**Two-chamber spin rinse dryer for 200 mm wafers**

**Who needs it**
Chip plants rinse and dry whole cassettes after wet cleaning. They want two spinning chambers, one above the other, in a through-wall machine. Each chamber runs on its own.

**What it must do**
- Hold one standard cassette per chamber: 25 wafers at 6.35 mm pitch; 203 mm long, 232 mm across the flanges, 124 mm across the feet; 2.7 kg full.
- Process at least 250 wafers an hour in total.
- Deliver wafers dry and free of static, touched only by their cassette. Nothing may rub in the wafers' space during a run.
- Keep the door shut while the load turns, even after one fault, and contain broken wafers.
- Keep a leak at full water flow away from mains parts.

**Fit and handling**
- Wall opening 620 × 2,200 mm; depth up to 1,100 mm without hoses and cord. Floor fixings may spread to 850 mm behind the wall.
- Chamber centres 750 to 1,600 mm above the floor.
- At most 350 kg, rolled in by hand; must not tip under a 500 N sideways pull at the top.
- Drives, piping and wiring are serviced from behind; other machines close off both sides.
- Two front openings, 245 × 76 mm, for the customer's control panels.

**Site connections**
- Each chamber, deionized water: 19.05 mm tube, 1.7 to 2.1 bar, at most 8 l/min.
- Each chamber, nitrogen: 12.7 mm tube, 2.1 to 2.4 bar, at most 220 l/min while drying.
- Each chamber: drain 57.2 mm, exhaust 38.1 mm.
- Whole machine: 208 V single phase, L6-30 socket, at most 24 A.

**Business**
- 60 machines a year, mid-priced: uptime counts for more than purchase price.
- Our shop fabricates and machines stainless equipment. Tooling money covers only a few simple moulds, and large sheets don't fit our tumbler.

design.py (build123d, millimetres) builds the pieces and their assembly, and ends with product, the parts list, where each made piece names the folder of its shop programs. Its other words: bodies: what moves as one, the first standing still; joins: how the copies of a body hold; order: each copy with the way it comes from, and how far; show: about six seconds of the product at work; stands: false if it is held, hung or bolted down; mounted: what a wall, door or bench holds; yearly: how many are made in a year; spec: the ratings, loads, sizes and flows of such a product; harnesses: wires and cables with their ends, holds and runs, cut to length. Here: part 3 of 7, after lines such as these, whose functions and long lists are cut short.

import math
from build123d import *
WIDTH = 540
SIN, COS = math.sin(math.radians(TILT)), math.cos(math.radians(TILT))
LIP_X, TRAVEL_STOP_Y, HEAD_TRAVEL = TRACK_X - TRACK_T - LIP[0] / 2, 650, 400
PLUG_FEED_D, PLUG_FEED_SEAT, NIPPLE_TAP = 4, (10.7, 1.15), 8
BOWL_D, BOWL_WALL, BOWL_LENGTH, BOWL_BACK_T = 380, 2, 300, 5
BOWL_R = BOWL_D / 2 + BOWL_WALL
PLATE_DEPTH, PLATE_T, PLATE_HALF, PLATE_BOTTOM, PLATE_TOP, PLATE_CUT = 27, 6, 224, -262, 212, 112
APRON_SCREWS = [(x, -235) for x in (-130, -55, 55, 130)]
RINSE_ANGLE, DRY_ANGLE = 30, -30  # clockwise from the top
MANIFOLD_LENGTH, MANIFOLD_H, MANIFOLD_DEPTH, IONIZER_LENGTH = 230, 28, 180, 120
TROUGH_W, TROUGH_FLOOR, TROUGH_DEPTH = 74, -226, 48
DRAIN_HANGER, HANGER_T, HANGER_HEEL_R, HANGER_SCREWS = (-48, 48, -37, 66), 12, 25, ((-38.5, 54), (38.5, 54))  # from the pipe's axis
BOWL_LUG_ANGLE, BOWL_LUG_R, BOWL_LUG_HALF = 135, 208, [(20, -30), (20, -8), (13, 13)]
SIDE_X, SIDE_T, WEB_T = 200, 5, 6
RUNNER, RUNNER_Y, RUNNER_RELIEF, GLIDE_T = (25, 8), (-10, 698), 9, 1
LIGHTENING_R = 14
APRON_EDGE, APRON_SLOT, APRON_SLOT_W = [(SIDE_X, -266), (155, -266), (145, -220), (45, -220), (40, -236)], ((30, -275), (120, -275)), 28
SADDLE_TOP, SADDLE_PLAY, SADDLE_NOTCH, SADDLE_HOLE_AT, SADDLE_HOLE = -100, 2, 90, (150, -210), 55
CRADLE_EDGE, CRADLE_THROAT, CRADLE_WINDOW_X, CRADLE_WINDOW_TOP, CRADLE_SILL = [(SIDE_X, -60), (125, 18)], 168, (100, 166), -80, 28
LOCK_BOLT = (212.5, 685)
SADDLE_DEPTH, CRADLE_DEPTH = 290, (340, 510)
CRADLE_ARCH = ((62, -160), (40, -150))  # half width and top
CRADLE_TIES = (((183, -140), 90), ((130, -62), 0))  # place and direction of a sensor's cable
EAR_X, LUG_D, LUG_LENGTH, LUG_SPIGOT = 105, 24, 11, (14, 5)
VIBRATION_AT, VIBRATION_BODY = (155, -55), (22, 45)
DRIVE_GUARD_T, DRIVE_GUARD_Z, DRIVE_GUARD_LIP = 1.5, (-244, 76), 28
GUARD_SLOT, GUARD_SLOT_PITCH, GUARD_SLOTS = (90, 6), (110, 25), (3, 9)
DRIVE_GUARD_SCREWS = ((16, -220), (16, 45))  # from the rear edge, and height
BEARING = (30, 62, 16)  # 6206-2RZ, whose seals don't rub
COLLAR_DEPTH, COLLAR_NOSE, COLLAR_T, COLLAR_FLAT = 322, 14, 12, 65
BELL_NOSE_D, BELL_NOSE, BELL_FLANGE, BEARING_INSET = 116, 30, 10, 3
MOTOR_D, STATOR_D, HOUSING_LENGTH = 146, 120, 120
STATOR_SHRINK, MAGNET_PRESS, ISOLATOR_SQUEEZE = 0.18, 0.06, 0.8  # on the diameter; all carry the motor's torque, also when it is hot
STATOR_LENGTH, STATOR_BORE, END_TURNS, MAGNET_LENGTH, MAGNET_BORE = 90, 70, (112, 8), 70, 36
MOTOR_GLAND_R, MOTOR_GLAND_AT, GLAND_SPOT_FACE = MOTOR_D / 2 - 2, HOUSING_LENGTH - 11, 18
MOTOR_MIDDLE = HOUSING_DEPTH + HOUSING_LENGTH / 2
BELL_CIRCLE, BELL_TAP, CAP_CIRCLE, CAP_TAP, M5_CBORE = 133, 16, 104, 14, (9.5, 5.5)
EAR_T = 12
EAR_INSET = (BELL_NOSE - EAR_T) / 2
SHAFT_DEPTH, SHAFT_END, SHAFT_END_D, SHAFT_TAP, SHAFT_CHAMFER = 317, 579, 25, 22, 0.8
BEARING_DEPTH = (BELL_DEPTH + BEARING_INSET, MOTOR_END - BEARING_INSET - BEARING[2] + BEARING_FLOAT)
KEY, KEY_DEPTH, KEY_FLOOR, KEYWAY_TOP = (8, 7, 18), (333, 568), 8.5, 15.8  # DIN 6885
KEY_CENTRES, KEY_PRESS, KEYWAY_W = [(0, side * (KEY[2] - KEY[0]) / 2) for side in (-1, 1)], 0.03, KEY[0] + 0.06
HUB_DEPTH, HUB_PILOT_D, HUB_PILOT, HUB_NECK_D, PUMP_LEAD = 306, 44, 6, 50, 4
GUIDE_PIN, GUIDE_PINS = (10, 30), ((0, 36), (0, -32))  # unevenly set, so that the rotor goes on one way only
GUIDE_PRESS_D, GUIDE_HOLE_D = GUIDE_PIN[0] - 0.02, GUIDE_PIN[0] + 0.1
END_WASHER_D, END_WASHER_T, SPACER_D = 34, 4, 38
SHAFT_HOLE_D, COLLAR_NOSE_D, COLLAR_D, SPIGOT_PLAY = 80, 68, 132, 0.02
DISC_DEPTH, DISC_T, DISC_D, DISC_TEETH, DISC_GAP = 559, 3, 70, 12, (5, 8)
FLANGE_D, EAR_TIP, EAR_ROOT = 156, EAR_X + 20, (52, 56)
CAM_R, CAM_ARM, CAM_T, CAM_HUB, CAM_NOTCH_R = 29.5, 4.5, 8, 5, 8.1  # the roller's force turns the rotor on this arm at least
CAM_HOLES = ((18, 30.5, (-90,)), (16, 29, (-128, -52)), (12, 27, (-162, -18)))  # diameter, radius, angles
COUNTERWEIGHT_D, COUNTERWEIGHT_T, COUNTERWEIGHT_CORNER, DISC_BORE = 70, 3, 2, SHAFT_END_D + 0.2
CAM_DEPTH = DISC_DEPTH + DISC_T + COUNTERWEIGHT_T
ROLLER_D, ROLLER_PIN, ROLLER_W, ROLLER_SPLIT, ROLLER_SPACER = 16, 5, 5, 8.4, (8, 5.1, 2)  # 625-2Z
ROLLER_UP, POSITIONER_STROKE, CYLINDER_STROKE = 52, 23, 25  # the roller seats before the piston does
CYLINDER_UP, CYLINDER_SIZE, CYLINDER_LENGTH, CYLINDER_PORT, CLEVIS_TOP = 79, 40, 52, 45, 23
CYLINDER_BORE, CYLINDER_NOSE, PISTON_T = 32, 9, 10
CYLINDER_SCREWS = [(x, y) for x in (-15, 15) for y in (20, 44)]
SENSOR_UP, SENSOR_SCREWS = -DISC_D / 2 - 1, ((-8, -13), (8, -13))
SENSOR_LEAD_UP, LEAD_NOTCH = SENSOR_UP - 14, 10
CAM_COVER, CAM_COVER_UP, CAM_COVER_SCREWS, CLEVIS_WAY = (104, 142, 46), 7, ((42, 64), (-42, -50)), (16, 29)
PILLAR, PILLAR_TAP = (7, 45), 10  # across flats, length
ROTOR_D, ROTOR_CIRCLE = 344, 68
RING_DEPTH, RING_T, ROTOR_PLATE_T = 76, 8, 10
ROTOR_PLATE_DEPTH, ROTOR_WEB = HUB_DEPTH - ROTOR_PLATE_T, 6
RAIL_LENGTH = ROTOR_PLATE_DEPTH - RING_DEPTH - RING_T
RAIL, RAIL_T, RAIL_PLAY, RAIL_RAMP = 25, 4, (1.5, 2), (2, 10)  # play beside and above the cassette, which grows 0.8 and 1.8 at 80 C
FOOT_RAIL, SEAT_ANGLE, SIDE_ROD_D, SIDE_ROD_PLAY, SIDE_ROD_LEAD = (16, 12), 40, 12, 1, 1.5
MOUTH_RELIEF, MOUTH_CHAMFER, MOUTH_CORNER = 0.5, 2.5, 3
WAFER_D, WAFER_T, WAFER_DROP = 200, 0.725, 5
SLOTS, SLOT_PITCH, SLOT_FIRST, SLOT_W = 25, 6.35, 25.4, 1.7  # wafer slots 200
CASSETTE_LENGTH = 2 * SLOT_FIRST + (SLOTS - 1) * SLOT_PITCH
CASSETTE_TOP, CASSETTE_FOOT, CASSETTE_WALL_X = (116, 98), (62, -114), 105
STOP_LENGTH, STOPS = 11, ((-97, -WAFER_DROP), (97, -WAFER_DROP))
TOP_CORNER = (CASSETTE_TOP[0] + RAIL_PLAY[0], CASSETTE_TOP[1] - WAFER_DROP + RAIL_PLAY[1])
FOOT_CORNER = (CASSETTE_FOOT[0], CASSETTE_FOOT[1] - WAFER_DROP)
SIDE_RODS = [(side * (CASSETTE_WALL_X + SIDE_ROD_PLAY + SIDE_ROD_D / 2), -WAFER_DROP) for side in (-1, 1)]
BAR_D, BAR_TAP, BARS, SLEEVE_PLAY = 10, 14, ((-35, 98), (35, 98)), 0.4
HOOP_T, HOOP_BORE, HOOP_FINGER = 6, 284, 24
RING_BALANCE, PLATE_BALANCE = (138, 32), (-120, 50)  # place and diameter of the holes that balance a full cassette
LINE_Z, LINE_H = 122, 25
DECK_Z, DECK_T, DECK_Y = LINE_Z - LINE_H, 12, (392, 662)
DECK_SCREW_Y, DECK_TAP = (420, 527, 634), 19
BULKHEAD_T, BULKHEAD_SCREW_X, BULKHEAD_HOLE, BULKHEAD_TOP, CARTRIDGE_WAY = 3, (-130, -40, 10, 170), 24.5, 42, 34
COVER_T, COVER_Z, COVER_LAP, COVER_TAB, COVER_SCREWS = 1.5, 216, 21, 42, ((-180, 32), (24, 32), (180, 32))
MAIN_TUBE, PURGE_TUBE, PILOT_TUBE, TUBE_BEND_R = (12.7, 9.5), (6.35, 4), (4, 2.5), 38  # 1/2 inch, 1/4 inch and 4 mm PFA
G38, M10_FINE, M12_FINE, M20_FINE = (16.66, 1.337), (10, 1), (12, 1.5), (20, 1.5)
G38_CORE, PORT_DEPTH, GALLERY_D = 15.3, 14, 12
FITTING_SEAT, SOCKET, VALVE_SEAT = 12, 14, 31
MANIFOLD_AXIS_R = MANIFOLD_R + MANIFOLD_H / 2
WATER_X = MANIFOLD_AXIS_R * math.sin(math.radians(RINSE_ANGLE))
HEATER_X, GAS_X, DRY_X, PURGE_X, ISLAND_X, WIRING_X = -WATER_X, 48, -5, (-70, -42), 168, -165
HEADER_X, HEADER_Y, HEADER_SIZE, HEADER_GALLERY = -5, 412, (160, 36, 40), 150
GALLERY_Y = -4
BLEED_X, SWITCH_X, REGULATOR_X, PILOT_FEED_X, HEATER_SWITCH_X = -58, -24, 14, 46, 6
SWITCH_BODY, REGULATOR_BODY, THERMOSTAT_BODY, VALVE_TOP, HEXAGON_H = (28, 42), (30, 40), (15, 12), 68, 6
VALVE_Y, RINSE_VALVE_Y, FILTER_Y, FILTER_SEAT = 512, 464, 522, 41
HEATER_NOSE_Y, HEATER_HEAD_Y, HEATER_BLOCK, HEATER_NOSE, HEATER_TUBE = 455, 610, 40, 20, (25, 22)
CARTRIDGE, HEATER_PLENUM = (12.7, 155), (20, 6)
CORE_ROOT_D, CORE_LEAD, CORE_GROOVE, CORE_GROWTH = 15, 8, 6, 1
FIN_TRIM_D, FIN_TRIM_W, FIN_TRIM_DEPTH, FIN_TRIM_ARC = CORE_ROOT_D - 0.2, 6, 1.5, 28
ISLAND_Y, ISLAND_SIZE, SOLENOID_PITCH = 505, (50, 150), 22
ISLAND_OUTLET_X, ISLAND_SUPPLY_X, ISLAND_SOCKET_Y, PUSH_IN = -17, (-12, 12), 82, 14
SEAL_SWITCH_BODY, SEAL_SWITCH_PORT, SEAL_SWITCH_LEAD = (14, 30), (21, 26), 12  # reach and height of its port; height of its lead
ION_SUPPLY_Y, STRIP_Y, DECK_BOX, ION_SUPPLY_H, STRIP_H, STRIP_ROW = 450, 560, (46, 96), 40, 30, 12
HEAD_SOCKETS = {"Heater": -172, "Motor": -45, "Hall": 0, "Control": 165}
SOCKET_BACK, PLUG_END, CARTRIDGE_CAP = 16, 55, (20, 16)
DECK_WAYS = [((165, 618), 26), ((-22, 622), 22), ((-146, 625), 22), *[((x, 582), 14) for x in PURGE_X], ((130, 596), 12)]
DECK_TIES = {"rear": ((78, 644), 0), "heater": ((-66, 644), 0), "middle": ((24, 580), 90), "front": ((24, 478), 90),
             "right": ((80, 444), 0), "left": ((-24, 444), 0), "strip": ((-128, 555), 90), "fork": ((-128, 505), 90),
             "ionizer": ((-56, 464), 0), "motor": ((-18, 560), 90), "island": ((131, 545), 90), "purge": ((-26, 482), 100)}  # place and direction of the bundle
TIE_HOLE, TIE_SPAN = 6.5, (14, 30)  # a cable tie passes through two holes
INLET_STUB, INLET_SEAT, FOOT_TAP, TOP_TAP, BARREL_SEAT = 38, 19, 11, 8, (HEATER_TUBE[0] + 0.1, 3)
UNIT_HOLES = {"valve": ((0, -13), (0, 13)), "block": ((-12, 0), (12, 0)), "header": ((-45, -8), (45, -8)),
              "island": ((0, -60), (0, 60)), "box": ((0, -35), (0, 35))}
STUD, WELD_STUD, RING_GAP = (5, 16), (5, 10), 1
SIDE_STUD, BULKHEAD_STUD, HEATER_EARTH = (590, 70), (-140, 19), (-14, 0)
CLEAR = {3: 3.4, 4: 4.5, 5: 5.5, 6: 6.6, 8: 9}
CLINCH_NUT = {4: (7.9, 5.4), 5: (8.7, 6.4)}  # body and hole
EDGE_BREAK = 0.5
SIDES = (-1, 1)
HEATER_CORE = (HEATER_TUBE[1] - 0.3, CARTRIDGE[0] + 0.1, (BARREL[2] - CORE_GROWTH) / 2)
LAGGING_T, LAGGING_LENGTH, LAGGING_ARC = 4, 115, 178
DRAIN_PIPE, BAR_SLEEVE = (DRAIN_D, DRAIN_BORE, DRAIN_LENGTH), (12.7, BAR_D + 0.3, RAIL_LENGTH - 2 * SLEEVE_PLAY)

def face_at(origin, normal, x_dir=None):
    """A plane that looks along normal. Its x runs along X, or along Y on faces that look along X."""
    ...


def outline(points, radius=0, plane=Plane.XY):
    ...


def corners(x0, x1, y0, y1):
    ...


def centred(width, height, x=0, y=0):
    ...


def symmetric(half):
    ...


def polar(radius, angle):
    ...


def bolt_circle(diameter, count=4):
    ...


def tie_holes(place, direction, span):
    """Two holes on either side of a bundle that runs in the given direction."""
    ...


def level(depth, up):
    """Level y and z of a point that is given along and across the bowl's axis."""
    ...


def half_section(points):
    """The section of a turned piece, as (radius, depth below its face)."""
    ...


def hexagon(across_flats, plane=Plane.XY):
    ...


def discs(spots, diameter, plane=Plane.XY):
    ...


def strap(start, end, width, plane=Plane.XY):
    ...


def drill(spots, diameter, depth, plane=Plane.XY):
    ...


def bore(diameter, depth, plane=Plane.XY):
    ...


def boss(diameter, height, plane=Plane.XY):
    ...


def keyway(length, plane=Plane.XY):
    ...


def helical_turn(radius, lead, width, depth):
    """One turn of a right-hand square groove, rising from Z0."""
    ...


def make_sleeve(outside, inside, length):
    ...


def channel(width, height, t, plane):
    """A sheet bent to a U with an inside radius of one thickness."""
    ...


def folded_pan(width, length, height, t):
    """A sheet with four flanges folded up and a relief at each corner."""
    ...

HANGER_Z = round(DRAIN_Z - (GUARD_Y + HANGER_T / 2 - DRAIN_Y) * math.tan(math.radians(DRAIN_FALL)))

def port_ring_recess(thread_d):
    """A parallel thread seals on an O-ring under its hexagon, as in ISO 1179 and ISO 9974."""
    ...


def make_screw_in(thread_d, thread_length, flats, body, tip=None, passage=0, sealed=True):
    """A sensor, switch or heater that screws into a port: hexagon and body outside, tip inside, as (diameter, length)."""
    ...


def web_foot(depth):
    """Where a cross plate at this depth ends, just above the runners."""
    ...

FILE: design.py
def make_drive_guard():
    """Closes the head behind the cam and the speed disc; its slots let the motor's heat out."""
    half = SIDE_X + SIDE_T + DRIVE_GUARD_T
    low, high = DRIVE_GUARD_Z
    with BuildPart() as guard:
        extrude(channel(2 * half, DRIVE_GUARD_LIP, DRIVE_GUARD_T, Plane.XZ.offset(-high)), high - low)
        with BuildSketch():
            with Locations((0, (low + high) / 2)), GridLocations(*GUARD_SLOT_PITCH, *GUARD_SLOTS):
                SlotOverall(*GUARD_SLOT)
        extrude(amount=DRIVE_GUARD_T, mode=Mode.SUBTRACT)
        drill([(z, y) for y, z in DRIVE_GUARD_SCREWS], 5, 2 * half, Plane.YZ.offset(half))
        drill([(x, HANGER_Z + z) for x, z in HANGER_SCREWS], CLINCH_NUT[5][1], -DRIVE_GUARD_T)
    return guard.part


def make_runner(thickness):
    """The runner, and the glide strip under it; the stop screw stands in the relief of its outer edge."""
    half = RUNNER[0] / 2
    with BuildPart() as runner:
        extrude(outline(corners(-half, half, *RUNNER_Y)), thickness / 2, both=True)
        relief = corners(half - RUNNER_RELIEF, RUNNER[0], TRAVEL_STOP_Y - HEAD_TRAVEL - 3, TRAVEL_STOP_Y + 10)
        extrude(outline(relief, 3), thickness, both=True, mode=Mode.SUBTRACT)
        drill([(0, LOCK_BOLT[1])], CLEAR[8], thickness, Plane.XY.offset(thickness / 2))
    return runner.part


def make_apron():
    with BuildPart() as apron:
        extrude(outline(symmetric([(SIDE_X, web_foot(PLATE_DEPTH + PLATE_T)), *APRON_EDGE])), -WEB_T)
        for side in SIDES:
            extrude(strap(*[(side * x, up) for x, up in APRON_SLOT], APRON_SLOT_W), -WEB_T, mode=Mode.SUBTRACT)
        drill(APRON_SCREWS, 6, WEB_T)
    return apron.part


BOWL_LUGS = [polar(BOWL_LUG_R, 90 - side * BOWL_LUG_ANGLE) for side in SIDES]


def make_saddle():
    with BuildPart() as saddle:
        extrude(outline(corners(-SIDE_X, SIDE_X, web_foot(SADDLE_DEPTH), SADDLE_TOP)), -WEB_T)
        bore(2 * (BOWL_R + SADDLE_PLAY), WEB_T)
        extrude(outline(corners(-SADDLE_NOTCH / 2, SADDLE_NOTCH / 2, TROUGH_FLOOR - 2 * SADDLE_PLAY, 0), 6), -WEB_T, mode=Mode.SUBTRACT)
        drill([(side * SADDLE_HOLE_AT[0], SADDLE_HOLE_AT[1]) for side in SIDES], SADDLE_HOLE, WEB_T)
        drill(BOWL_LUGS, 6, WEB_T)
    return saddle.part


def make_cradle(index):
    """Carries two motor lugs; the drain passes under its arch."""
    foot, (arch_half, arch_top) = web_foot(CRADLE_DEPTH[index]), CRADLE_ARCH[index]
    with BuildPart() as cradle:
        extrude(outline(symmetric([(SIDE_X, foot), *CRADLE_EDGE])), -WEB_T)
        extrude(strap((0, 0), (0, CRADLE_THROAT), CRADLE_THROAT), -WEB_T, mode=Mode.SUBTRACT)
        extrude(outline(corners(-arch_half, arch_half, foot - 30, arch_top), 12), -WEB_T, mode=Mode.SUBTRACT)
        for side in SIDES:
            extrude(outline(corners(*[side * x for x in CRADLE_WINDOW_X], foot + CRADLE_SILL, CRADLE_WINDOW_TOP), LIGHTENING_R), -WEB_T, mode=Mode.SUBTRACT)
        drill([(side * EAR_X, 0) for side in SIDES], LUG_SPIGOT[0] + 0.2, WEB_T)
        drill(tie_holes(*CRADLE_TIES[index], TIE_SPAN[0]), TIE_HOLE, WEB_T)
        if index == 0:
            drill([VIBRATION_AT], 8, WEB_T)
    return cradle.part


def make_motor_lug():
    with BuildPart() as lug:
        boss(LUG_D, -LUG_LENGTH)
        boss(*LUG_SPIGOT)
        rims = lug.edges().filter_by(GeomType.CIRCLE).sort_by(Axis.Z)
        chamfer([rims[0], rims[-1]], EDGE_BREAK)
        Hole(4)
    return lug.part


# Drive; the sections of turned pieces are (radius, depth below the face)

STATOR_R, STATOR_STOP = STATOR_D / 2, (HOUSING_LENGTH - STATOR_LENGTH) / 2
STATOR_SEAT = [(STATOR_R - STATOR_SHRINK / 2, STATOR_STOP + run) for run in (0, STATOR_LENGTH)]
HOUSING_INSIDE = [(STATOR_R, 0), (STATOR_R, 6), (STATOR_R - 2, 6), (STATOR_R - 2, STATOR_STOP), *STATOR_SEAT, (STATOR_R, HOUSING_LENGTH - STATOR_STOP + 1), (STATOR_R, HOUSING_LENGTH)]
GLAND_SEAT = face_at((0, MOTOR_GLAND_R, -MOTOR_GLAND_AT), (0, 1, 0))


def make_motor_housing():
    with BuildPart() as housing:
        revolve(half_section([*HOUSING_INSIDE, (MOTOR_D / 2, HOUSING_LENGTH), (MOTOR_D / 2, 0)]))
        drill(bolt_circle(BELL_CIRCLE), 5, BELL_TAP)
        drill(bolt_circle(BELL_CIRCLE), 5, -BELL_TAP, Plane.XY.offset(-HOUSING_LENGTH))
        bore(GLAND_SPOT_FACE, -3, GLAND_SEAT)
        bore(M12_FINE[0], PORT_DEPTH, GLAND_SEAT)
    return housing.part


def make_stator():
    with BuildPart() as stator:
        add(make_sleeve(STATOR_D, STATOR_BORE, STATOR_LENGTH))
        with Locations((0, 0, END_TURNS[1]), (0, 0, -STATOR_LENGTH)):
            add(make_sleeve(END_TURNS[0], STATOR_BORE + 6, END_TURNS[1]))
    return stator.part


BELL_BACK, SEAT_R, SEAT_FLOOR = BELL_NOSE + BELL_FLANGE, BEARING[1] / 2, BEARING_INSET + BEARING[2]
BELL_FRONT = [(BELL_NOSE_D / 2 - 1, 0), (BELL_NOSE_D / 2, 2), (BELL_NOSE_D / 2, BELL_NOSE)]
BELL_REAR = [(STATOR_R - SPIGOT_PLAY, BELL_BACK + 4), (STATOR_R - SPIGOT_PLAY, BELL_BACK), (MOTOR_D / 2, BELL_BACK), (MOTOR_D / 2, BELL_NOSE)]
BELL_SEAT = [(SEAT_R + 0.5, 0), (SEAT_R, 1), (SEAT_R, SEAT_FLOOR), (27, SEAT_FLOOR), (27, 27)]
BELL_RECESS = [(52, BELL_BACK + 4), (44, 27)]


def make_motor_bell():
    with BuildPart() as bell:
        revolve(half_section(BELL_FRONT + BELL_REAR[::-1] + BELL_RECESS + BELL_SEAT[::-1]))
        drill(bolt_circle(CAP_CIRCLE), 5, CAP_TAP)
        flange = Plane.XY.offset(-BELL_NOSE)
        drill(bolt_circle(BELL_CIRCLE), CLEAR[5], BELL_FLANGE, flange)
        drill(bolt_circle(BELL_CIRCLE), *M5_CBORE, flange)
    return bell.part


SHAFT_LENGTH, MAGNET_END = SHAFT_END - SHAFT_DEPTH, MOTOR_MIDDLE + MAGNET_LENGTH / 2
SHAFT_DIAMETERS = [SHAFT_END_D - 0.02, BEARING[0] + 0.01, MAGNET_BORE - 0.8, MAGNET_BORE + MAGNET_PRESS, 39, BEARING[0] + 0.01, SHAFT_END_D - 0.02]
SHAFT_SHOULDERS = [depth - SHAFT_DEPTH for depth in (SHAFT_DEPTH, BEARING_DEPTH[0] + 0.5, BEARING_DEPTH[0] + BEARING[2], MAGNET_END - MAGNET_LENGTH, MAGNET_END,
                                                     BEARING_DEPTH[1], BEARING_DEPTH[1] + BEARING[2] - 0.5, SHAFT_END)]
SHAFT_STEPS = list(zip(SHAFT_DIAMETERS, SHAFT_SHOULDERS, SHAFT_SHOULDERS[1:]))


def key_seat(depth, height):
    return strap(*KEY_CENTRES, KEY[0] - KEY_PRESS, face_at((0, height, SHAFT_DEPTH - depth), (0, 1, 0)))


def make_shaft():
    with BuildPart() as shaft:
        for diameter, start, end in SHAFT_STEPS:
            boss(diameter, start - end, Plane.XY.offset(-start))
        rims = shaft.edges().filter_by(GeomType.CIRCLE).sort_by(Axis.Z)
        chamfer([rims[0], rims[-1]], SHAFT_CHAMFER)
        for depth in KEY_DEPTH:
            extrude(key_seat(depth, KEY_FLOOR), KEY[1], mode=Mode.SUBTRACT)
        bore(8, SHAFT_TAP)
        bore(8, -SHAFT_TAP, Plane.XY.offset(-SHAFT_LENGTH))
    return shaft.part


def make_key():
    with BuildPart() as key:
        extrude(strap(*KEY_CENTRES, KEY[0]), KEY[1])
    return key.part


HUB_END, HUB_FLOOR, HUB_FLANGE, NECK_R, PILOT_R = BEARING_DEPTH[0] - HUB_DEPTH, SHAFT_DEPTH - HUB_DEPTH - 1, (45, 12), HUB_NECK_D / 2, HUB_PILOT_D / 2 - SPIGOT_PLAY
HUB_FRONT = [(PILOT_R - 0.6, -HUB_PILOT), (PILOT_R, 1 - HUB_PILOT), (PILOT_R, 0), (HUB_FLANGE[0], 0), HUB_FLANGE]
NECK_END, PUMP_CHAMFER = HUB_END - 4.5, 1.3
HUB_REAR = [(SPACER_D / 2, HUB_END), (SPACER_D / 2, NECK_END), (NECK_R - PUMP_CHAMFER, NECK_END), (NECK_R, NECK_END - PUMP_CHAMFER), (NECK_R, HUB_FLANGE[1])]
HUB_INSIDE = [(18, -HUB_PILOT), (18, HUB_FLOOR), (SHAFT_END_D / 2, HUB_FLOOR), (SHAFT_END_D / 2, HUB_END)]
PUMP_GROOVE, PUMP_RELIEF, PUMP_START, PUMP_TURNS = (2, 1), (6.5, 1.5), 16.2, 7  # widths and depths


def make_hub():
    """Its helical groove runs free inside the collar and pumps water back toward the bowl; both ends are chamfered to below its root."""
    turn = helical_turn(NECK_R, PUMP_LEAD, *PUMP_GROOVE)
    with BuildPart() as hub:
        revolve(half_section(HUB_FRONT + HUB_REAR[::-1] + HUB_INSIDE[::-1]))
        revolve(half_section(corners(NECK_R - PUMP_RELIEF[1], NECK_R + 1, HUB_FLANGE[1], HUB_FLANGE[1] + PUMP_RELIEF[0])), mode=Mode.SUBTRACT)
        chamfer(hub.edges().filter_by(GeomType.CIRCLE).sort_by_distance((NECK_R, 0, -HUB_FLANGE[1] - PUMP_RELIEF[0]))[0], PUMP_CHAMFER)
        for lead in range(PUMP_TURNS):
            with Locations((0, 0, -PUMP_START - (lead + 0.95) * PUMP_LEAD)):
                add(turn, rotation=(0, 0, 18), mode=Mode.SUBTRACT)
        keyway(HUB_END)
        drill(bolt_circle(ROTOR_CIRCLE), 8, HUB_FLANGE[1])
        drill(GUIDE_PINS, GUIDE_PRESS_D, HUB_FLANGE[1])
    return hub.part


COLLAR_BACK, COLLAR_BORE_R, PURGE_DEPTH, PURGE_GROOVE = COLLAR_NOSE + COLLAR_T, NECK_R + 0.3, COLLAR_NOSE + 4.5, (3, 1.5)
COLLAR_LENGTH = COLLAR_BACK + BEARING_INSET
COLLAR_FRONT = [(COLLAR_NOSE_D / 2 - 1, 0), (COLLAR_NOSE_D / 2, 2.5), (COLLAR_NOSE_D / 2, COLLAR_NOSE)]
COLLAR_REAR = [(SEAT_R - SPIGOT_PLAY, COLLAR_LENGTH), (SEAT_R - SPIGOT_PLAY, COLLAR_BACK), (COLLAR_D / 2, COLLAR_BACK), (COLLAR_D / 2, COLLAR_NOSE)]
GUTTER_R, GUTTER, DAM_R, WEEP_D, WEEP_FLAT = 28.5, (22.5, 26.5), SPACER_D / 2 + 0.3, 2, 48
COLLAR_RELIEF = [(COLLAR_BORE_R, COLLAR_LENGTH), (COLLAR_BORE_R, COLLAR_LENGTH - 0.5), (DAM_R, COLLAR_LENGTH - 0.5)]
COLLAR_INSIDE = [(DAM_R, GUTTER[1]), (COLLAR_BORE_R, GUTTER[1]), (COLLAR_BORE_R, 0)]
WEEP_PORT = face_at((0, -WEEP_FLAT, -GUTTER[0] - 1.5), (0, -1, 0))
PURGE_PORT, PURGE_WAY = face_at((0, COLLAR_FLAT, -PURGE_DEPTH), (0, 1, 0)), (4.2, 42)


def make_seal_collar():
    """Water that passes the standing hub drips off its neck into a gutter and leaves by the weep hole; a dam guards the bearing."""
    with BuildPart() as collar:
        revolve(half_section(COLLAR_FRONT + COLLAR_REAR[::-1] + COLLAR_RELIEF + COLLAR_INSIDE))
        revolve(half_section(corners(NECK_R, GUTTER_R, *GUTTER)), mode=Mode.SUBTRACT)
        revolve(half_section(centred(2 * PURGE_GROOVE[1], PURGE_GROOVE[0], COLLAR_BORE_R, PURGE_DEPTH)), mode=Mode.SUBTRACT)
        flange = Plane.XY.offset(-COLLAR_NOSE)
        drill(bolt_circle(CAP_CIRCLE), CLEAR[5], COLLAR_T, flange)
        drill(bolt_circle(CAP_CIRCLE), *M5_CBORE, flange)
        split(bisect_by=PURGE_PORT, keep=Keep.BOTTOM)
        bore(5, NIPPLE_TAP, PURGE_PORT)
        bore(*PURGE_WAY, PURGE_PORT)
        split(bisect_by=WEEP_PORT, keep=Keep.BOTTOM)
        bore(WEEP_D, WEEP_FLAT - COLLAR_BORE_R, WEEP_PORT)
    return collar.part


BOWL_SEAL_R, BOWL_SEAL_WALL, BOWL_SEAL_STRETCH, BOWL_SEAL_LIP, BOWL_SEAL_PINCH = 46, 2.6, 1.2, 2, 0.9
BOWL_SEAL_BORE_R = COLLAR_NOSE_D / 2 - BOWL_SEAL_STRETCH
ISOLATOR_R, ISOLATOR_WAIST_R = 66, 60.5


def make_bowl_seal():
    """Drawn as moulded. Its bore grips the collar's nose and its lips pinch the bowl's back; it slides 2 mm each way on both, as the weldments need."""
    root = BOWL_SEAL_BORE_R + BOWL_SEAL_WALL
    lip = [(BOWL_SEAL_BORE_R, 1 - BOWL_SEAL_LIP), (BOWL_SEAL_BORE_R + 1, -BOWL_SEAL_LIP), (root, -BOWL_SEAL_LIP),
           (BOWL_SEAL_R, BOWL_SEAL_PINCH - BOWL_SEAL_LIP), (BOWL_SEAL_R, BOWL_SEAL_PINCH), (SHAFT_HOLE_D / 2, 0), (root, 0)]
    with BuildPart() as seal:
        revolve(half_section(lip + [(r, BOWL_BACK_T - depth) for r, depth in reversed(lip)]))
    return seal.part


def make_isolator_flange():
    with BuildPart() as flange:
        extrude(outline(symmetric([(EAR_ROOT[0], -EAR_ROOT[1]), (EAR_TIP, 0), EAR_ROOT]), 12), -EAR_T)
        boss(FLANGE_D, -EAR_T)
        bore(2 * ISOLATOR_WAIST_R, EAR_T)
        drill([(side * EAR_X, 0) for side in SIDES], CLEAR[8], EAR_T)
    return flange.part


def make_isolator():
    """Drawn as moulded; the nose of the motor's bell widens it. Its thin wall keeps the rotor's first whirl well above the top speed."""
    inner, back = (BELL_NOSE_D - ISOLATOR_SQUEEZE) / 2, EAR_INSET + EAR_T
    with BuildPart() as ring:
        revolve(half_section([(inner, 0), (ISOLATOR_R - 2, 0), (ISOLATOR_R, EAR_INSET), (ISOLATOR_WAIST_R, EAR_INSET), (ISOLATOR_WAIST_R, back),
                              (ISOLATOR_R, back), (ISOLATOR_R - 2, BELL_NOSE), (inner, BELL_NOSE)]))
    return ring.part


def make_positioner_plate():
    with BuildPart() as plate:
        boss(COLLAR_D, -WEB_T)
        extrude(outline(corners(-24, 24, 0, CYLINDER_UP + CYLINDER_LENGTH), 5), -WEB_T)
        extrude(outline(centred(CAM_COVER[0] + 4, CAM_COVER[1] + 6, 0, CAM_COVER_UP), 5), -WEB_T)
        drill(CAM_COVER_SCREWS, 4, WEB_T)
        bore(48, WEB_T)
        drill(bolt_circle(CAP_CIRCLE), CLEAR[5], WEB_T)
        drill([(x, CYLINDER_UP + y) for x, y in CYLINDER_SCREWS], CLEAR[4], WEB_T)
        drill([(x, SENSOR_UP + y) for x, y in SENSOR_SCREWS], 3, WEB_T)
    return plate.part


def make_cam_cover():
    """Sits on two pillars of the positioner plate and shuts in all that turns behind the motor; it is notched for the clevis and the sensor's lead."""
    width, length, height = CAM_COVER
    with BuildPart() as cover:
        add(folded_pan(*CAM_COVER, DRIVE_GUARD_T))
        extrude(outline(centred(CLEVIS_WAY[0], 2 * CLEVIS_WAY[1], 0, height), 2, Plane.XZ), -length, mode=Mode.SUBTRACT)
        extrude(outline(centred(LEAD_NOTCH, 2 * LEAD_NOTCH, SENSOR_LEAD_UP - CAM_COVER_UP, height), 4, Plane.YZ), width, mode=Mode.SUBTRACT)
        drill([(x, up - CAM_COVER_UP) for x, up in CAM_COVER_SCREWS], CLEAR[4], -DRIVE_GUARD_T)
    return cover.part


def make_cover_pillar():
    with BuildPart() as pillar:
        extrude(hexagon(PILLAR[0]), PILLAR[1])
        boss(4, -WEB_T)
        bore(4, PILLAR_TAP, Plane.XY.offset(PILLAR[1]))
    return pillar.part


def make_speed_disc():
    with BuildPart() as disc:
        with BuildSketch():
            Circle(DISC_D / 2)
            with PolarLocations(DISC_D / 2, DISC_TEETH):
                Rectangle(2 * DISC_GAP[0], DISC_GAP[1], mode=Mode.SUBTRACT)
        extrude(amount=-DISC_T)
        bore(DISC_BORE, DISC_T)
        keyway(DISC_T)
    return disc.part


def make_counterweight():
    """Keyed opposite the cam's tip; it balances what the cam's lightening holes leave."""
    with BuildPart() as weight:
        with BuildSketch() as shape:
            Circle(COUNTERWEIGHT_D / 2)
            Rectangle(COUNTERWEIGHT_D, COUNTERWEIGHT_D, align=(Align.CENTER, Align.MAX), mode=Mode.SUBTRACT)
            Circle(SPACER_D / 2)
            fillet(shape.vertices().filter_by(lambda corner: abs(corner.Y) < 0.01), COUNTERWEIGHT_CORNER)
        extrude(amount=-COUNTERWEIGHT_T)
        bore(DISC_BORE, COUNTERWEIGHT_T)
        keyway(COUNTERWEIGHT_T)
    return weight.part


CAM_LENGTH = SHAFT_END + 1 - CAM_DEPTH
CAM_FLANK_R = CAM_R + 2 * CAM_ARM
CAM_LOW, CAM_TIP = (math.sqrt(radius ** 2 - CAM_ARM ** 2) + side * CAM_ARM for radius, side in zip((CAM_R, CAM_FLANK_R), SIDES))
LIGHTENING_HOLES = {diameter: [polar(radius, angle) for angle in angles] for diameter, radius, angles in CAM_HOLES}

def cam_outline():
    """A heart, which falls all the way from its tip to the notch where the roller holds the cassette upright."""
    waist = (CAM_R + CAM_ARM, -CAM_ARM)
    with BuildSketch(Plane.XY.offset(-CAM_HUB)) as shape:
        with BuildLine():
            RadiusArc((0, CAM_LOW), waist, CAM_R)
            RadiusArc(waist, (0, -CAM_TIP), CAM_FLANK_R)
            mirror(about=Plane.YZ)
        make_face()
        with Locations((0, ROLLER_UP - POSITIONER_STROKE + CAM_NOTCH_R - ROLLER_D / 2)):
            Circle(CAM_NOTCH_R, mode=Mode.SUBTRACT)
    return shape.sketch


def make_cam():
    with BuildPart() as cam:
        extrude(cam_outline(), -CAM_T)
        boss(SPACER_D, -CAM_LENGTH)
        bore(SHAFT_END_D, CAM_LENGTH)
        keyway(CAM_LENGTH)
        for diameter, spots in LIGHTENING_HOLES.items():
            drill(spots, diameter, CAM_LENGTH)
    return cam.part


def make_cylinder_body():
    """Stands on its nose; the rod leaves toward -Z."""
    with BuildPart() as body:
        extrude(outline(centred(CYLINDER_SIZE, CYLINDER_SIZE), 2), CYLINDER_LENGTH)
        extrude(hexagon(10.1), CYLINDER_NOSE, mode=Mode.SUBTRACT)
        bore(CYLINDER_BORE, -CYLINDER_STROKE - PISTON_T, Plane.XY.offset(CYLINDER_NOSE))
        drill([(x, -y) for x, y in CYLINDER_SCREWS], 4, 8, face_at((0, CYLINDER_SIZE / 2, 0), (0, 1, 0)))
        port = face_at((-CYLINDER_SIZE / 2, 0, CYLINDER_PORT), (-1, 0, 0))
        boss(10, PUSH_IN, port)
        bore(PILOT_TUBE[0], 26, port.offset(PUSH_IN))
    return body.part


def make_cylinder_rod():
    nose = ROLLER_UP + CLEVIS_TOP - CYLINDER_UP
    with BuildPart() as rod:
        extrude(hexagon(10, Plane.XY.offset(nose)), CYLINDER_NOSE + CYLINDER_STROKE - nose)
        boss(CYLINDER_BORE - 0.1, PISTON_T, Plane.XY.offset(CYLINDER_NOSE + CYLINDER_STROKE))
        boss(6, -9, Plane.XY.offset(nose))
    return rod.part


CLEVIS_SIDE, CLEVIS_HALF, CLEVIS_SLOT, CLEVIS_CROTCH, CLEVIS_PIN_D = corners(-7, 7, -6, CLEVIS_TOP), 8, ROLLER_W + 2 * ROLLER_SPACER[2] + 0.2, 12, ROLLER_PIN - 0.02


def make_clevis():
    with BuildPart() as clevis:
        extrude(outline(CLEVIS_SIDE, 2, Plane.XZ), CLEVIS_HALF, both=True)
        extrude(outline(centred(ROLLER_D, CLEVIS_SLOT), plane=Plane.XY.offset(CLEVIS_CROTCH)), -CLEVIS_TOP, mode=Mode.SUBTRACT)
        bore(CLEVIS_PIN_D, 2 * CLEVIS_HALF, Plane.XZ.offset(CLEVIS_HALF))
        bore(6, CLEVIS_TOP - CLEVIS_CROTCH, Plane.XY.offset(CLEVIS_TOP))
    return clevis.part


def make_speed_sensor():
    with BuildPart() as sensor:
        extrude(outline(symmetric([(12, -20), (12, -7), (5, -7), (5, 0)]), 1), -11)
        drill(SENSOR_SCREWS, CLEAR[3], 11)
    return sensor.part


# Rotor and its load

ROTOR_RIM = [(ROTOR_D / 2 - 1, 0), (ROTOR_D / 2, 1), (ROTOR_D / 2, ROTOR_WEB - 1), (ROTOR_D / 2 - 1, ROTOR_WEB), (70, ROTOR_WEB), (50, ROTOR_PLATE_T)]
ROTOR_RECESS = [(HUB_PILOT_D / 2, ROTOR_PLATE_T), *[(r, ROTOR_PLATE_T - HUB_PILOT - 1) for r in (HUB_PILOT_D / 2, 0)]]
STOP_SPIGOT_D = 8
STOP_HEAD, STOP_SPIGOT = [(6, -STOP_LENGTH), (7, 1 - STOP_LENGTH), (7, 0)], [(STOP_SPIGOT_D / 2 - 0.05, ROTOR_WEB), (STOP_SPIGOT_D / 2 - 0.05, 0)]


def make_rotor_plate():
    with BuildPart() as plate:
        revolve(half_section([(0, 0), *ROTOR_RIM, *ROTOR_RECESS]))
        drill(bolt_circle(ROTOR_CIRCLE), CLEAR[8], ROTOR_PLATE_T)
        drill(GUIDE_PINS, GUIDE_HOLE_D, ROTOR_PLATE_T)
        drill(BARS, CLEAR[5], ROTOR_WEB)
        drill(STOPS, STOP_SPIGOT_D, ROTOR_WEB)
        drill([(0, PLATE_BALANCE[0])], PLATE_BALANCE[1], ROTOR_WEB)
    return plate.part


def foot_seat(side):
    """The flank of the vee that takes one foot of the cassette."""
    return Pos(side * FOOT_CORNER[0], FOOT_CORNER[1]) * Rot(0, 0, side * SEAT_ANGLE)


def ring_mouth():
    """The cassette's way through the ring; the ramps of the rails start outside it."""
    low, high = [tuple((foot_seat(1) * Pos(side * FOOT_RAIL[0] / 2, -MOUTH_RELIEF)).position)[:2] for side in SIDES]
    wall, (flange, top) = CASSETTE_WALL_X + SIDE_ROD_PLAY + MOUTH_RELIEF, [size + MOUTH_RELIEF for size in TOP_CORNER]
    return outline(symmetric([low, high, (high[0], -95), (wall, -54), (wall, 84), (flange, 84), (flange, top), (90, top), (75, 80)]), MOUTH_CORNER)


def make_rotor_ring(lead_in=True):
    with BuildPart() as ring:
        boss(ROTOR_D, -RING_T)
        extrude(ring_mouth(), -RING_T, mode=Mode.SUBTRACT)
        if lead_in:
            chamfer(ring.faces().sort_by(Axis.Z)[-1].inner_wires()[0].edges(), MOUTH_CHAMFER)
        drill([(0, -WAFER_DROP)], WAFER_D + 5, RING_T)
        drill(BARS, CLEAR[5], RING_T)
        drill([(0, RING_BALANCE[0])], RING_BALANCE[1], RING_T)
    return ring.part


def make_rotor_hoop():
    """Holds the middles of the rails, rods and bars against their centrifugal force."""
    heel_x, heel_up = (size + RAIL_T for size in TOP_CORNER)
    with BuildPart() as hoop:
        add(make_sleeve(ROTOR_D, HOOP_BORE, HOOP_T))
        for x, up in (*BARS, *SIDE_RODS):
            finger = corners(math.hypot(x, up), (HOOP_BORE + HOOP_FINGER) / 2, -HOOP_FINGER / 2, HOOP_FINGER / 2)
            extrude(outline(finger, plane=Plane((0, 0, 0), (x, up, 0), (0, 0, 1))), -HOOP_T)
        fillet(hoop.edges().filter_by(Axis.Z).filter_by(lambda edge: edge.center().length < ROTOR_D / 2 - 1), 3)
        drill(BARS, BAR_SLEEVE[0] + 0.3, HOOP_T)
        drill(SIDE_RODS, SIDE_ROD_D, HOOP_T)
        for side in SIDES:
            extrude(outline(corners(side * (heel_x - RAIL), side * heel_x, heel_up - 2 * RAIL, heel_up)), -HOOP_T, mode=Mode.SUBTRACT)
            extrude(outline(centred(*FOOT_RAIL, 0, -FOOT_RAIL[1] / 2), plane=Plane(foot_seat(side))), -HOOP_T, mode=Mode.SUBTRACT)
    return hoop.part


def rail_ramp(plane):
    return outline([(0, 0), (RAIL_RAMP[0], 0), (0, -RAIL_RAMP[1])], plane=plane)


def make_rotor_rail():
    """An angle whose inside corner, on the origin, takes a top corner of the cassette."""
    toe = RAIL_T - RAIL
    with BuildPart() as rail:
        extrude(outline([(0, 0), (0, toe), (RAIL_T, toe), (RAIL_T, RAIL_T), (toe, RAIL_T), (toe, 0)]), -RAIL_LENGTH)
        extrude(rail_ramp(Plane.XZ), -toe, dir=(0, -1, 0), mode=Mode.SUBTRACT)
        extrude(rail_ramp(Plane.YZ), -toe, dir=(-1, 0, 0), mode=Mode.SUBTRACT)
    return rail.part


def make_foot_rail():
    """Two form a vee, in which weight and spinning centre the cassette; the origin is on the seat."""
    width, thickness = FOOT_RAIL
    with BuildPart() as rail:
        extrude(outline(centred(width, thickness, 0, thickness / 2)), -RAIL_LENGTH)
        extrude(rail_ramp(Plane.YZ), width / 2, both=True, mode=Mode.SUBTRACT)
    return rail.part


def make_side_rod():
    """Backs a side wall of the spinning cassette between its wash windows."""
    with BuildPart() as rod:
        boss(SIDE_ROD_D, -RAIL_LENGTH)
        chamfer(rod.edges().sort_by(Axis.Z)[-1], SIDE_ROD_LEAD)
    return rod.part


def make_cassette_stop():
    with BuildPart() as stop:
        revolve(half_section([(0, -STOP_LENGTH), *STOP_HEAD, *STOP_SPIGOT[::-1], (0, ROTOR_WEB)]))
    return stop.part


def make_retaining_bar():
    with BuildPart() as bar:
        boss(BAR_D, -RAIL_LENGTH)
        bore(5, BAR_TAP)
        bore(5, -BAR_TAP, Plane.XY.offset(-RAIL_LENGTH))
    return bar.part


def make_cassette():
    """Its origin is on the wafers' axis, in the end wall that faces the door."""
    seat_x, groove_r = CASSETTE_FOOT[0] - 6, WAFER_D / 2 + 1.2
    groove_up = math.sqrt(groove_r ** 2 - seat_x ** 2) - math.sqrt((WAFER_D / 2) ** 2 - seat_x ** 2)
    outer = [CASSETTE_FOOT, (CASSETTE_FOOT[0], -92), (CASSETTE_WALL_X, -45), (CASSETTE_WALL_X, 93), (CASSETTE_TOP[0], 93), CASSETTE_TOP]
    inner = [(101.5, CASSETTE_TOP[1]), (101.5, 70), (94, 60), (94, -25), (seat_x, -75), (seat_x, CASSETTE_FOOT[1])]
    with BuildPart() as cassette:
        extrude(outline(outer + inner), -CASSETTE_LENGTH)
        mirror(about=Plane.YZ)
        with BuildSketch(*[Plane.XY.offset(-SLOT_FIRST - i * SLOT_PITCH) for i in range(SLOTS)]):
            with Locations((0, groove_up + 50)):
                SlotCenterToCenter(100, 2 * groove_r, rotation=90)
        extrude(amount=SLOT_W / 2, both=True, mode=Mode.SUBTRACT)
        for low, high in ((-68, -22), (18, 66)):  # wash-through windows
            extrude(outline(corners(low, high, 18 - CASSETTE_LENGTH, -18), 3, Plane.YZ), CASSETTE_TOP[0], both=True, mode=Mode.SUBTRACT)
        extrude(outline(symmetric(outer[1:3] + [(CASSETTE_WALL_X, 78)])), -4)
        extrude(outline(centred(200, 24), plane=Plane.XY.offset(-CASSETTE_LENGTH)), 6)  # H-bar
    return cassette.part


def make_wafer():
    with BuildPart() as wafer:
        with BuildSketch():
            Circle(WAFER_D / 2)
            with Locations((0, WAFER_D / 2 + 1)):
                RegularPolygon(2, 4, mode=Mode.SUBTRACT)
        extrude(amount=WAFER_T)
    return wafer.part


# Valve deck; its units have their origin on the line of flow

DECK_UNITS = [(WATER_X, RINSE_VALVE_Y, "valve"), (DRY_X, VALVE_Y, "valve"), *[(x, VALVE_Y, "valve") for x in PURGE_X],
              (HEATER_X, HEATER_NOSE_Y, "block"), (HEATER_X, HEATER_HEAD_Y, "block"),
              (HEADER_X, HEADER_Y, "header"), (ISLAND_X, ISLAND_Y, "island"), (WIRING_X, ION_SUPPLY_Y, "box"), (WIRING_X, STRIP_Y, "box")]
UNIT_SCREWS = [(x + u, y + v) for x, y, kind in DECK_UNITS for u, v in UNIT_HOLES[kind]]
DECK_EDGE_TAPS = [face_at((side * SIDE_X, y - DECK_Y[0], -DECK_T / 2), (side, 0, 0)) for side in SIDES for y in DECK_SCREW_Y]
DECK_EDGE_TAPS += [face_at((x, DECK_Y[1] - DECK_Y[0], -DECK_T / 2), (0, 1, 0)) for x in BULKHEAD_SCREW_X]


def tap_foot(kind):
    drill(UNIT_HOLES[kind], 4, -FOOT_TAP, Plane.XY.offset(-LINE_H))


def make_deck():
    with BuildPart() as deck:
        extrude(outline(corners(-SIDE_X, SIDE_X, 0, DECK_Y[1] - DECK_Y[0])), -DECK_T)
        drill([(x, y - DECK_Y[0]) for x, y in UNIT_SCREWS], CLEAR[4], DECK_T)
        for edge in DECK_EDGE_TAPS:
            bore(4, DECK_TAP, edge)
        for (x, y), diameter in DECK_WAYS:
            drill([(x, y - DECK_Y[0])], diameter, DECK_T)
        for (x, y), direction in DECK_TIES.values():
            drill(tie_holes((x, y - DECK_Y[0]), direction, TIE_SPAN[0]), TIE_HOLE, DECK_T)
    return deck.part


def make_grommet(hole, wall, inside):
    with BuildPart() as grommet:
        boss(hole, -wall)
        for face in (Plane.XY, Plane.XY.offset(-wall - 2)):
            boss(hole + 3, 2, face)
        Hole(inside / 2)
    return grommet.part


def make_bulkhead():
    low = -LINE_H - DECK_T
    with BuildPart() as plate:
        extrude(outline(corners(2 - SIDE_X, SIDE_X - 2, low - 4, BULKHEAD_TOP), 5), BULKHEAD_T)
        drill([(x, low + DECK_T / 2) for x in BULKHEAD_SCREW_X], CLEAR[4], -BULKHEAD_T)
        drill([(x, 0) for x in (WATER_X, GAS_X, *HEAD_SOCKETS.values())], BULKHEAD_HOLE, -BULKHEAD_T)
        drill([BULKHEAD_STUD], STUD[0], -BULKHEAD_T)
        drill([(HEATER_X, 0)], CARTRIDGE_WAY, -BULKHEAD_T)
        drill(COVER_SCREWS, 4, -BULKHEAD_T)
    return plate.part


def make_deck_cover():
    """Keeps hands and drips off the deck's mains terminals and heater; its tab shuts the cartridge's way out. It is drawn upside down, from its rear edge."""
    t, line, height = COVER_T, COVER_Z - LINE_Z, COVER_Z - DECK_Z
    length = DECK_Y[1] + BULKHEAD_T + t - DECK_Y[0]
    with BuildPart() as cover:
        with Locations((0, length)):
            add(folded_pan(2 * SIDE_X + 4 * t, 2 * length, height, t))
        split(bisect_by=Plane.XZ.offset(-length))
        for side in SIDES:
            extrude(outline(corners(HEATER_X + side * COVER_TAB / 2, side * WIDTH / 2, line - COVER_LAP, 2 * height), 3, Plane.XZ), -t, mode=Mode.SUBTRACT)
        drill([(x, line - z) for x, z in COVER_SCREWS], CLEAR[4], t, Plane.XZ)
    return cover.part


def make_inlet(stub):
    """A bulkhead union with a tube stub outside and a compression nut inside."""
    with BuildPart() as inlet:
        extrude(hexagon(30), 8)
        boss(stub, INLET_STUB)
        boss(24, -14)
        boss(22, -INLET_SEAT - SOCKET)
        Hole(MAIN_TUBE[1] / 2)
        bore(stub - 3.2, 28, Plane.XY.offset(INLET_STUB))
        bore(MAIN_TUBE[0], SOCKET, Plane.XY.offset(-INLET_SEAT))
    return inlet.part


def make_head_socket():
    with BuildPart() as socket:
        boss(34, 4)
        boss(28, 20)
        boss(24, -SOCKET_BACK)
        bore(24, 14, Plane.XY.offset(20))
    return socket.part


def make_head_plug():
    """Coupling ring, insert and cable clamp; its origin is that of its socket."""
    with BuildPart() as plug:
        revolve(outline([(0, 6), (11.9, 6), (11.9, 20), (14, 20), (14, 8), (17, 8), (17, 26), (13, 28), (13, 42), (9, 47), (9, PLUG_END), (0, PLUG_END)], plane=Plane.XZ))
    return plug.part


def compression_end(tube, plane):
    """The neck and nut that grip a tube; the plane is the floor of its socket."""
    boss(tube[0] + 5, -11, plane)
    extrude(hexagon(tube[0] + 8.3, plane), SOCKET)
    bore(tube[0], -SOCKET, plane)


def make_fitting(tube, thread):
    with BuildPart() as fitting:
        boss(thread[0], -9)
        extrude(hexagon(round(thread[0]) + 7), HEXAGON_H)
        port_ring_recess(thread[0])
        compression_end(tube, Plane.XY.offset(FITTING_SEAT))
        Hole(tube[1] / 2)
    return fitting.part


def valve_lift(tube):
    return tube[1] + 1


def make_valve_body(tube, width):
    with BuildPart() as body:
        extrude(outline(centred(width, 40), 3, Plane.XY.offset(-LINE_H)), LINE_H + 15)
        boss(width - 2, 56)
        boss(10, VALVE_TOP)
        for side in SIDES:
            compression_end(tube, face_at((0, side * VALVE_SEAT, 0), (0, side, 0)))
        bore(tube[1], 2 * VALVE_SEAT, face_at((0, VALVE_SEAT, 0), (0, 1, 0)))
        bore(tube[1] + 4, 26 + tube[1] / 2, Plane.XY.offset(25))
        bore(width - 10, -10 - valve_lift(tube), Plane.XY.offset(23))
        bore(PILOT_TUBE[0], 36, Plane.XY.offset(VALVE_TOP))
        tap_foot("valve")
    return body.part


def make_valve_stem(tube, width):
    with BuildPart() as stem:
        boss(tube[1] + 3.94, -26 - tube[1] / 2, Plane.XY.offset(25))
        boss(width - 10.06, 8, Plane.XY.offset(25))
    return stem.part


def make_gas_filter():
    """Hangs in its line; it comes out upward once the inlet union is slackened and drawn back through the bulkhead."""
    with BuildPart() as capsule:
        extrude(discs([(0, 0)], 46, Plane.XZ), FILTER_SEAT - 11, both=True)
        fillet(capsule.edges().filter_by(GeomType.CIRCLE), 8)
        for side in SIDES:
            compression_end(MAIN_TUBE, face_at((0, side * FILTER_SEAT, 0), (0, side, 0)))
        bore(MAIN_TUBE[1], 2 * FILTER_SEAT, face_at((0, FILTER_SEAT, 0), (0, 1, 0)))
    return capsule.part


HEADER_REAR, HEADER_END = face_at((-HEADER_X, HEADER_SIZE[1] / 2, 0), (0, 1, 0)), face_at((HEADER_SIZE[0] / 2, GALLERY_Y, 0), (1, 0, 0))
HEADER_LANES = (((DRY_X, GAS_X), G38, MAIN_TUBE), (PURGE_X, M10_FINE, PURGE_TUBE))
HEADER_PORTS = [(x - HEADER_X, GALLERY_Y) for x in (BLEED_X, SWITCH_X, REGULATOR_X, PILOT_FEED_X)]


def make_header():
    length, width, height = HEADER_SIZE
    top = Plane.XY.offset(height - LINE_H)
    with BuildPart() as header:
        extrude(outline(centred(length, width), plane=top), -height)
        bore(GALLERY_D, HEADER_GALLERY, HEADER_END)
        bore(G38[0], PORT_DEPTH, HEADER_END)
        for lanes, thread, tube in HEADER_LANES:
            drill([(x, 0) for x in lanes], thread[0], PORT_DEPTH, HEADER_REAR)
            drill([(x, 0) for x in lanes], tube[1], width / 2 - GALLERY_Y, HEADER_REAR)
        drill(HEADER_PORTS, M10_FINE[0], height - LINE_H, top)
        tap_foot("header")
    return header.part


def heater_outline(plane):
    return outline(corners(-HEATER_BLOCK / 2, HEATER_BLOCK / 2, -LINE_H, HEATER_BLOCK / 2), 3, plane)


def make_heater_nose():
    front, rear = Plane.XZ.offset(HEATER_NOSE / 2), face_at((0, HEATER_NOSE / 2, 0), (0, 1, 0))
    with BuildPart() as nose:
        extrude(heater_outline(front), -HEATER_NOSE)
        bore(G38[0], PORT_DEPTH, front)
        bore(*HEATER_PLENUM, rear)
        bore(*BARREL_SEAT, rear)
        bore(4, TOP_TAP, Plane.XY.offset(HEATER_BLOCK / 2))
        tap_foot("block")
    return nose.part


def make_heater_head():
    half = HEATER_BLOCK / 2
    front, side = Plane.XZ.offset(half), Plane.YZ.offset(half)
    with BuildPart() as head:
        extrude(heater_outline(front), -HEATER_BLOCK)
        bore(M20_FINE[0] - M20_FINE[1], HEATER_BLOCK, front)
        bore(M20_FINE[0], -PORT_DEPTH, Plane.XZ.offset(-half))
        bore(*BARREL_SEAT, front)
        bore(G38[0], PORT_DEPTH, side)
        bore(G38_CORE, half, side)
        drill([HEATER_EARTH], 4, TOP_TAP, Plane.XY.offset(half))
        drill([(HEATER_SWITCH_X, 0)], M10_FINE[0], half - 2, Plane.XY.offset(half))
        tap_foot("block")
    return head.part


def fin_trim(side):
    """The arc along which the fin is cut back to a blunt end of half its thickness, in the top (1) or bottom (-1) face of a core."""
    z, radius = min(0, side * HEATER_CORE[2]), (FIN_TRIM_D + FIN_TRIM_W) / 2
    tip = 360 * (z - side * CORE_GROOVE / 2) / CORE_LEAD
    return Edge.make_three_point_arc(*[(*polar(radius, tip - side * share * FIN_TRIM_ARC), z) for share in (0, 0.5, 1)])


def make_heater_core():
    """Two, tacked end to end and to the barrel's rear end, take the cartridge; the nitrogen winds through their groove and leaves at 80 C."""
    outside, _, length = HEATER_CORE
    turn = helical_turn(outside / 2, CORE_LEAD, CORE_GROOVE, (outside - CORE_ROOT_D) / 2)
    with BuildPart() as core:
        add(make_sleeve(*HEATER_CORE), rotation=(0, 0, 30))
        for lead in range(math.ceil(length / CORE_LEAD) + 1):
            with Locations((0, 0, -lead * CORE_LEAD)):
                add(turn, mode=Mode.SUBTRACT)
        for side in SIDES:
            trim = Face(fin_trim(side).offset_2d(FIN_TRIM_W / 2))
            extrude(trim, FIN_TRIM_DEPTH, dir=(0, 0, -side), mode=Mode.SUBTRACT)
    return core.part


def make_lagging():
    """Two half shells go on after the welding; they keep wires and hands off the barrel."""
    inside = HEATER_TUBE[0] / 2
    with BuildPart() as lagging:
        revolve(Rot(0, 0, -LAGGING_ARC / 2) * half_section(corners(inside, inside + LAGGING_T, 0, LAGGING_LENGTH)), revolution_arc=LAGGING_ARC)
    return lagging.part


def make_bent_tube(points):
    with BuildPart() as tube:
        with BuildLine() as path:
            FilletPolyline(*points, radius=TUBE_BEND_R)
        with BuildSketch(Plane(points[0], z_dir=Vector(points[1]) - Vector(points[0]))):
            Circle(MAIN_TUBE[0] / 2)
            Circle(MAIN_TUBE[1] / 2, mode=Mode.SUBTRACT)
        sweep(path=path.line)
    return tube.part


def manifold_tube_path():
    """From the rinse valve or the heater forward to its manifold."""
    y, z = level(MANIFOLD_DEPTH + MANIFOLD_LENGTH / 2 + FITTING_SEAT, MANIFOLD_AXIS_R * math.cos(math.radians(RINSE_ANGLE)))
    reach, rise = y - RINSE_VALVE_Y + VALVE_SEAT, z - LINE_Z
    return [(0, 0, 0), (0, reach + rise * COS / SIN, 0), (0, reach, rise)]


def elbow_tube_path():
    reach = HEATER_HEAD_Y - VALVE_Y - VALVE_SEAT
    return [(0, 0, 0), (0, reach, 0), (HEATER_X + HEATER_BLOCK / 2 + FITTING_SEAT - DRY_X, reach, 0)]


SOLENOID_Y = [SOLENOID_PITCH * (i - 2.5) for i in range(6)]


def make_island_base():
    """One supply feeds five valves; the other, regulated, feeds the door seal's. A D-sub socket serves all six coils."""
    width, length = ISLAND_SIZE
    with BuildPart() as base:
        extrude(outline(corners(-width / 2, width / 2, -length / 2, ISLAND_SOCKET_Y + 12), 2), -LINE_H)
        extrude(outline(centred(31, 12.5, 6, ISLAND_SOCKET_Y), 1), 6)
        seal_port, *outlets = [(ISLAND_OUTLET_X, y) for y in SOLENOID_Y]
        drill([seal_port], 5, NIPPLE_TAP)
        extrude(discs(outlets, 10), PUSH_IN)
        drill(outlets, PILOT_TUBE[0], -PUSH_IN)
        for x, tube in zip(ISLAND_SUPPLY_X, (PURGE_TUBE, PILOT_TUBE)):
            supply = face_at((x, -length / 2, -LINE_H / 2), (0, -1, 0))
            boss(12, PUSH_IN, supply)
            bore(tube[0], -PUSH_IN, supply)
        tap_foot("island")
    return base.part


def make_seal_switch():
    """A banjo fitting on the island's outlet, whose contact closes once the door seal stands under pressure."""
    reach, height = SEAL_SWITCH_PORT
    port = face_at((0, -reach, height), (0, -1, 0))
    with BuildPart() as switch:
        add(make_screw_in(5, 5, 12, SEAL_SWITCH_BODY, sealed=False))
        boss(10, -reach, port)
        bore(PILOT_TUBE[0], PUSH_IN, port)
        bore(PILOT_TUBE[1], reach, port)
        bore(3, height + NIPPLE_TAP, Plane.XY.offset(height + 2))
    return switch.part
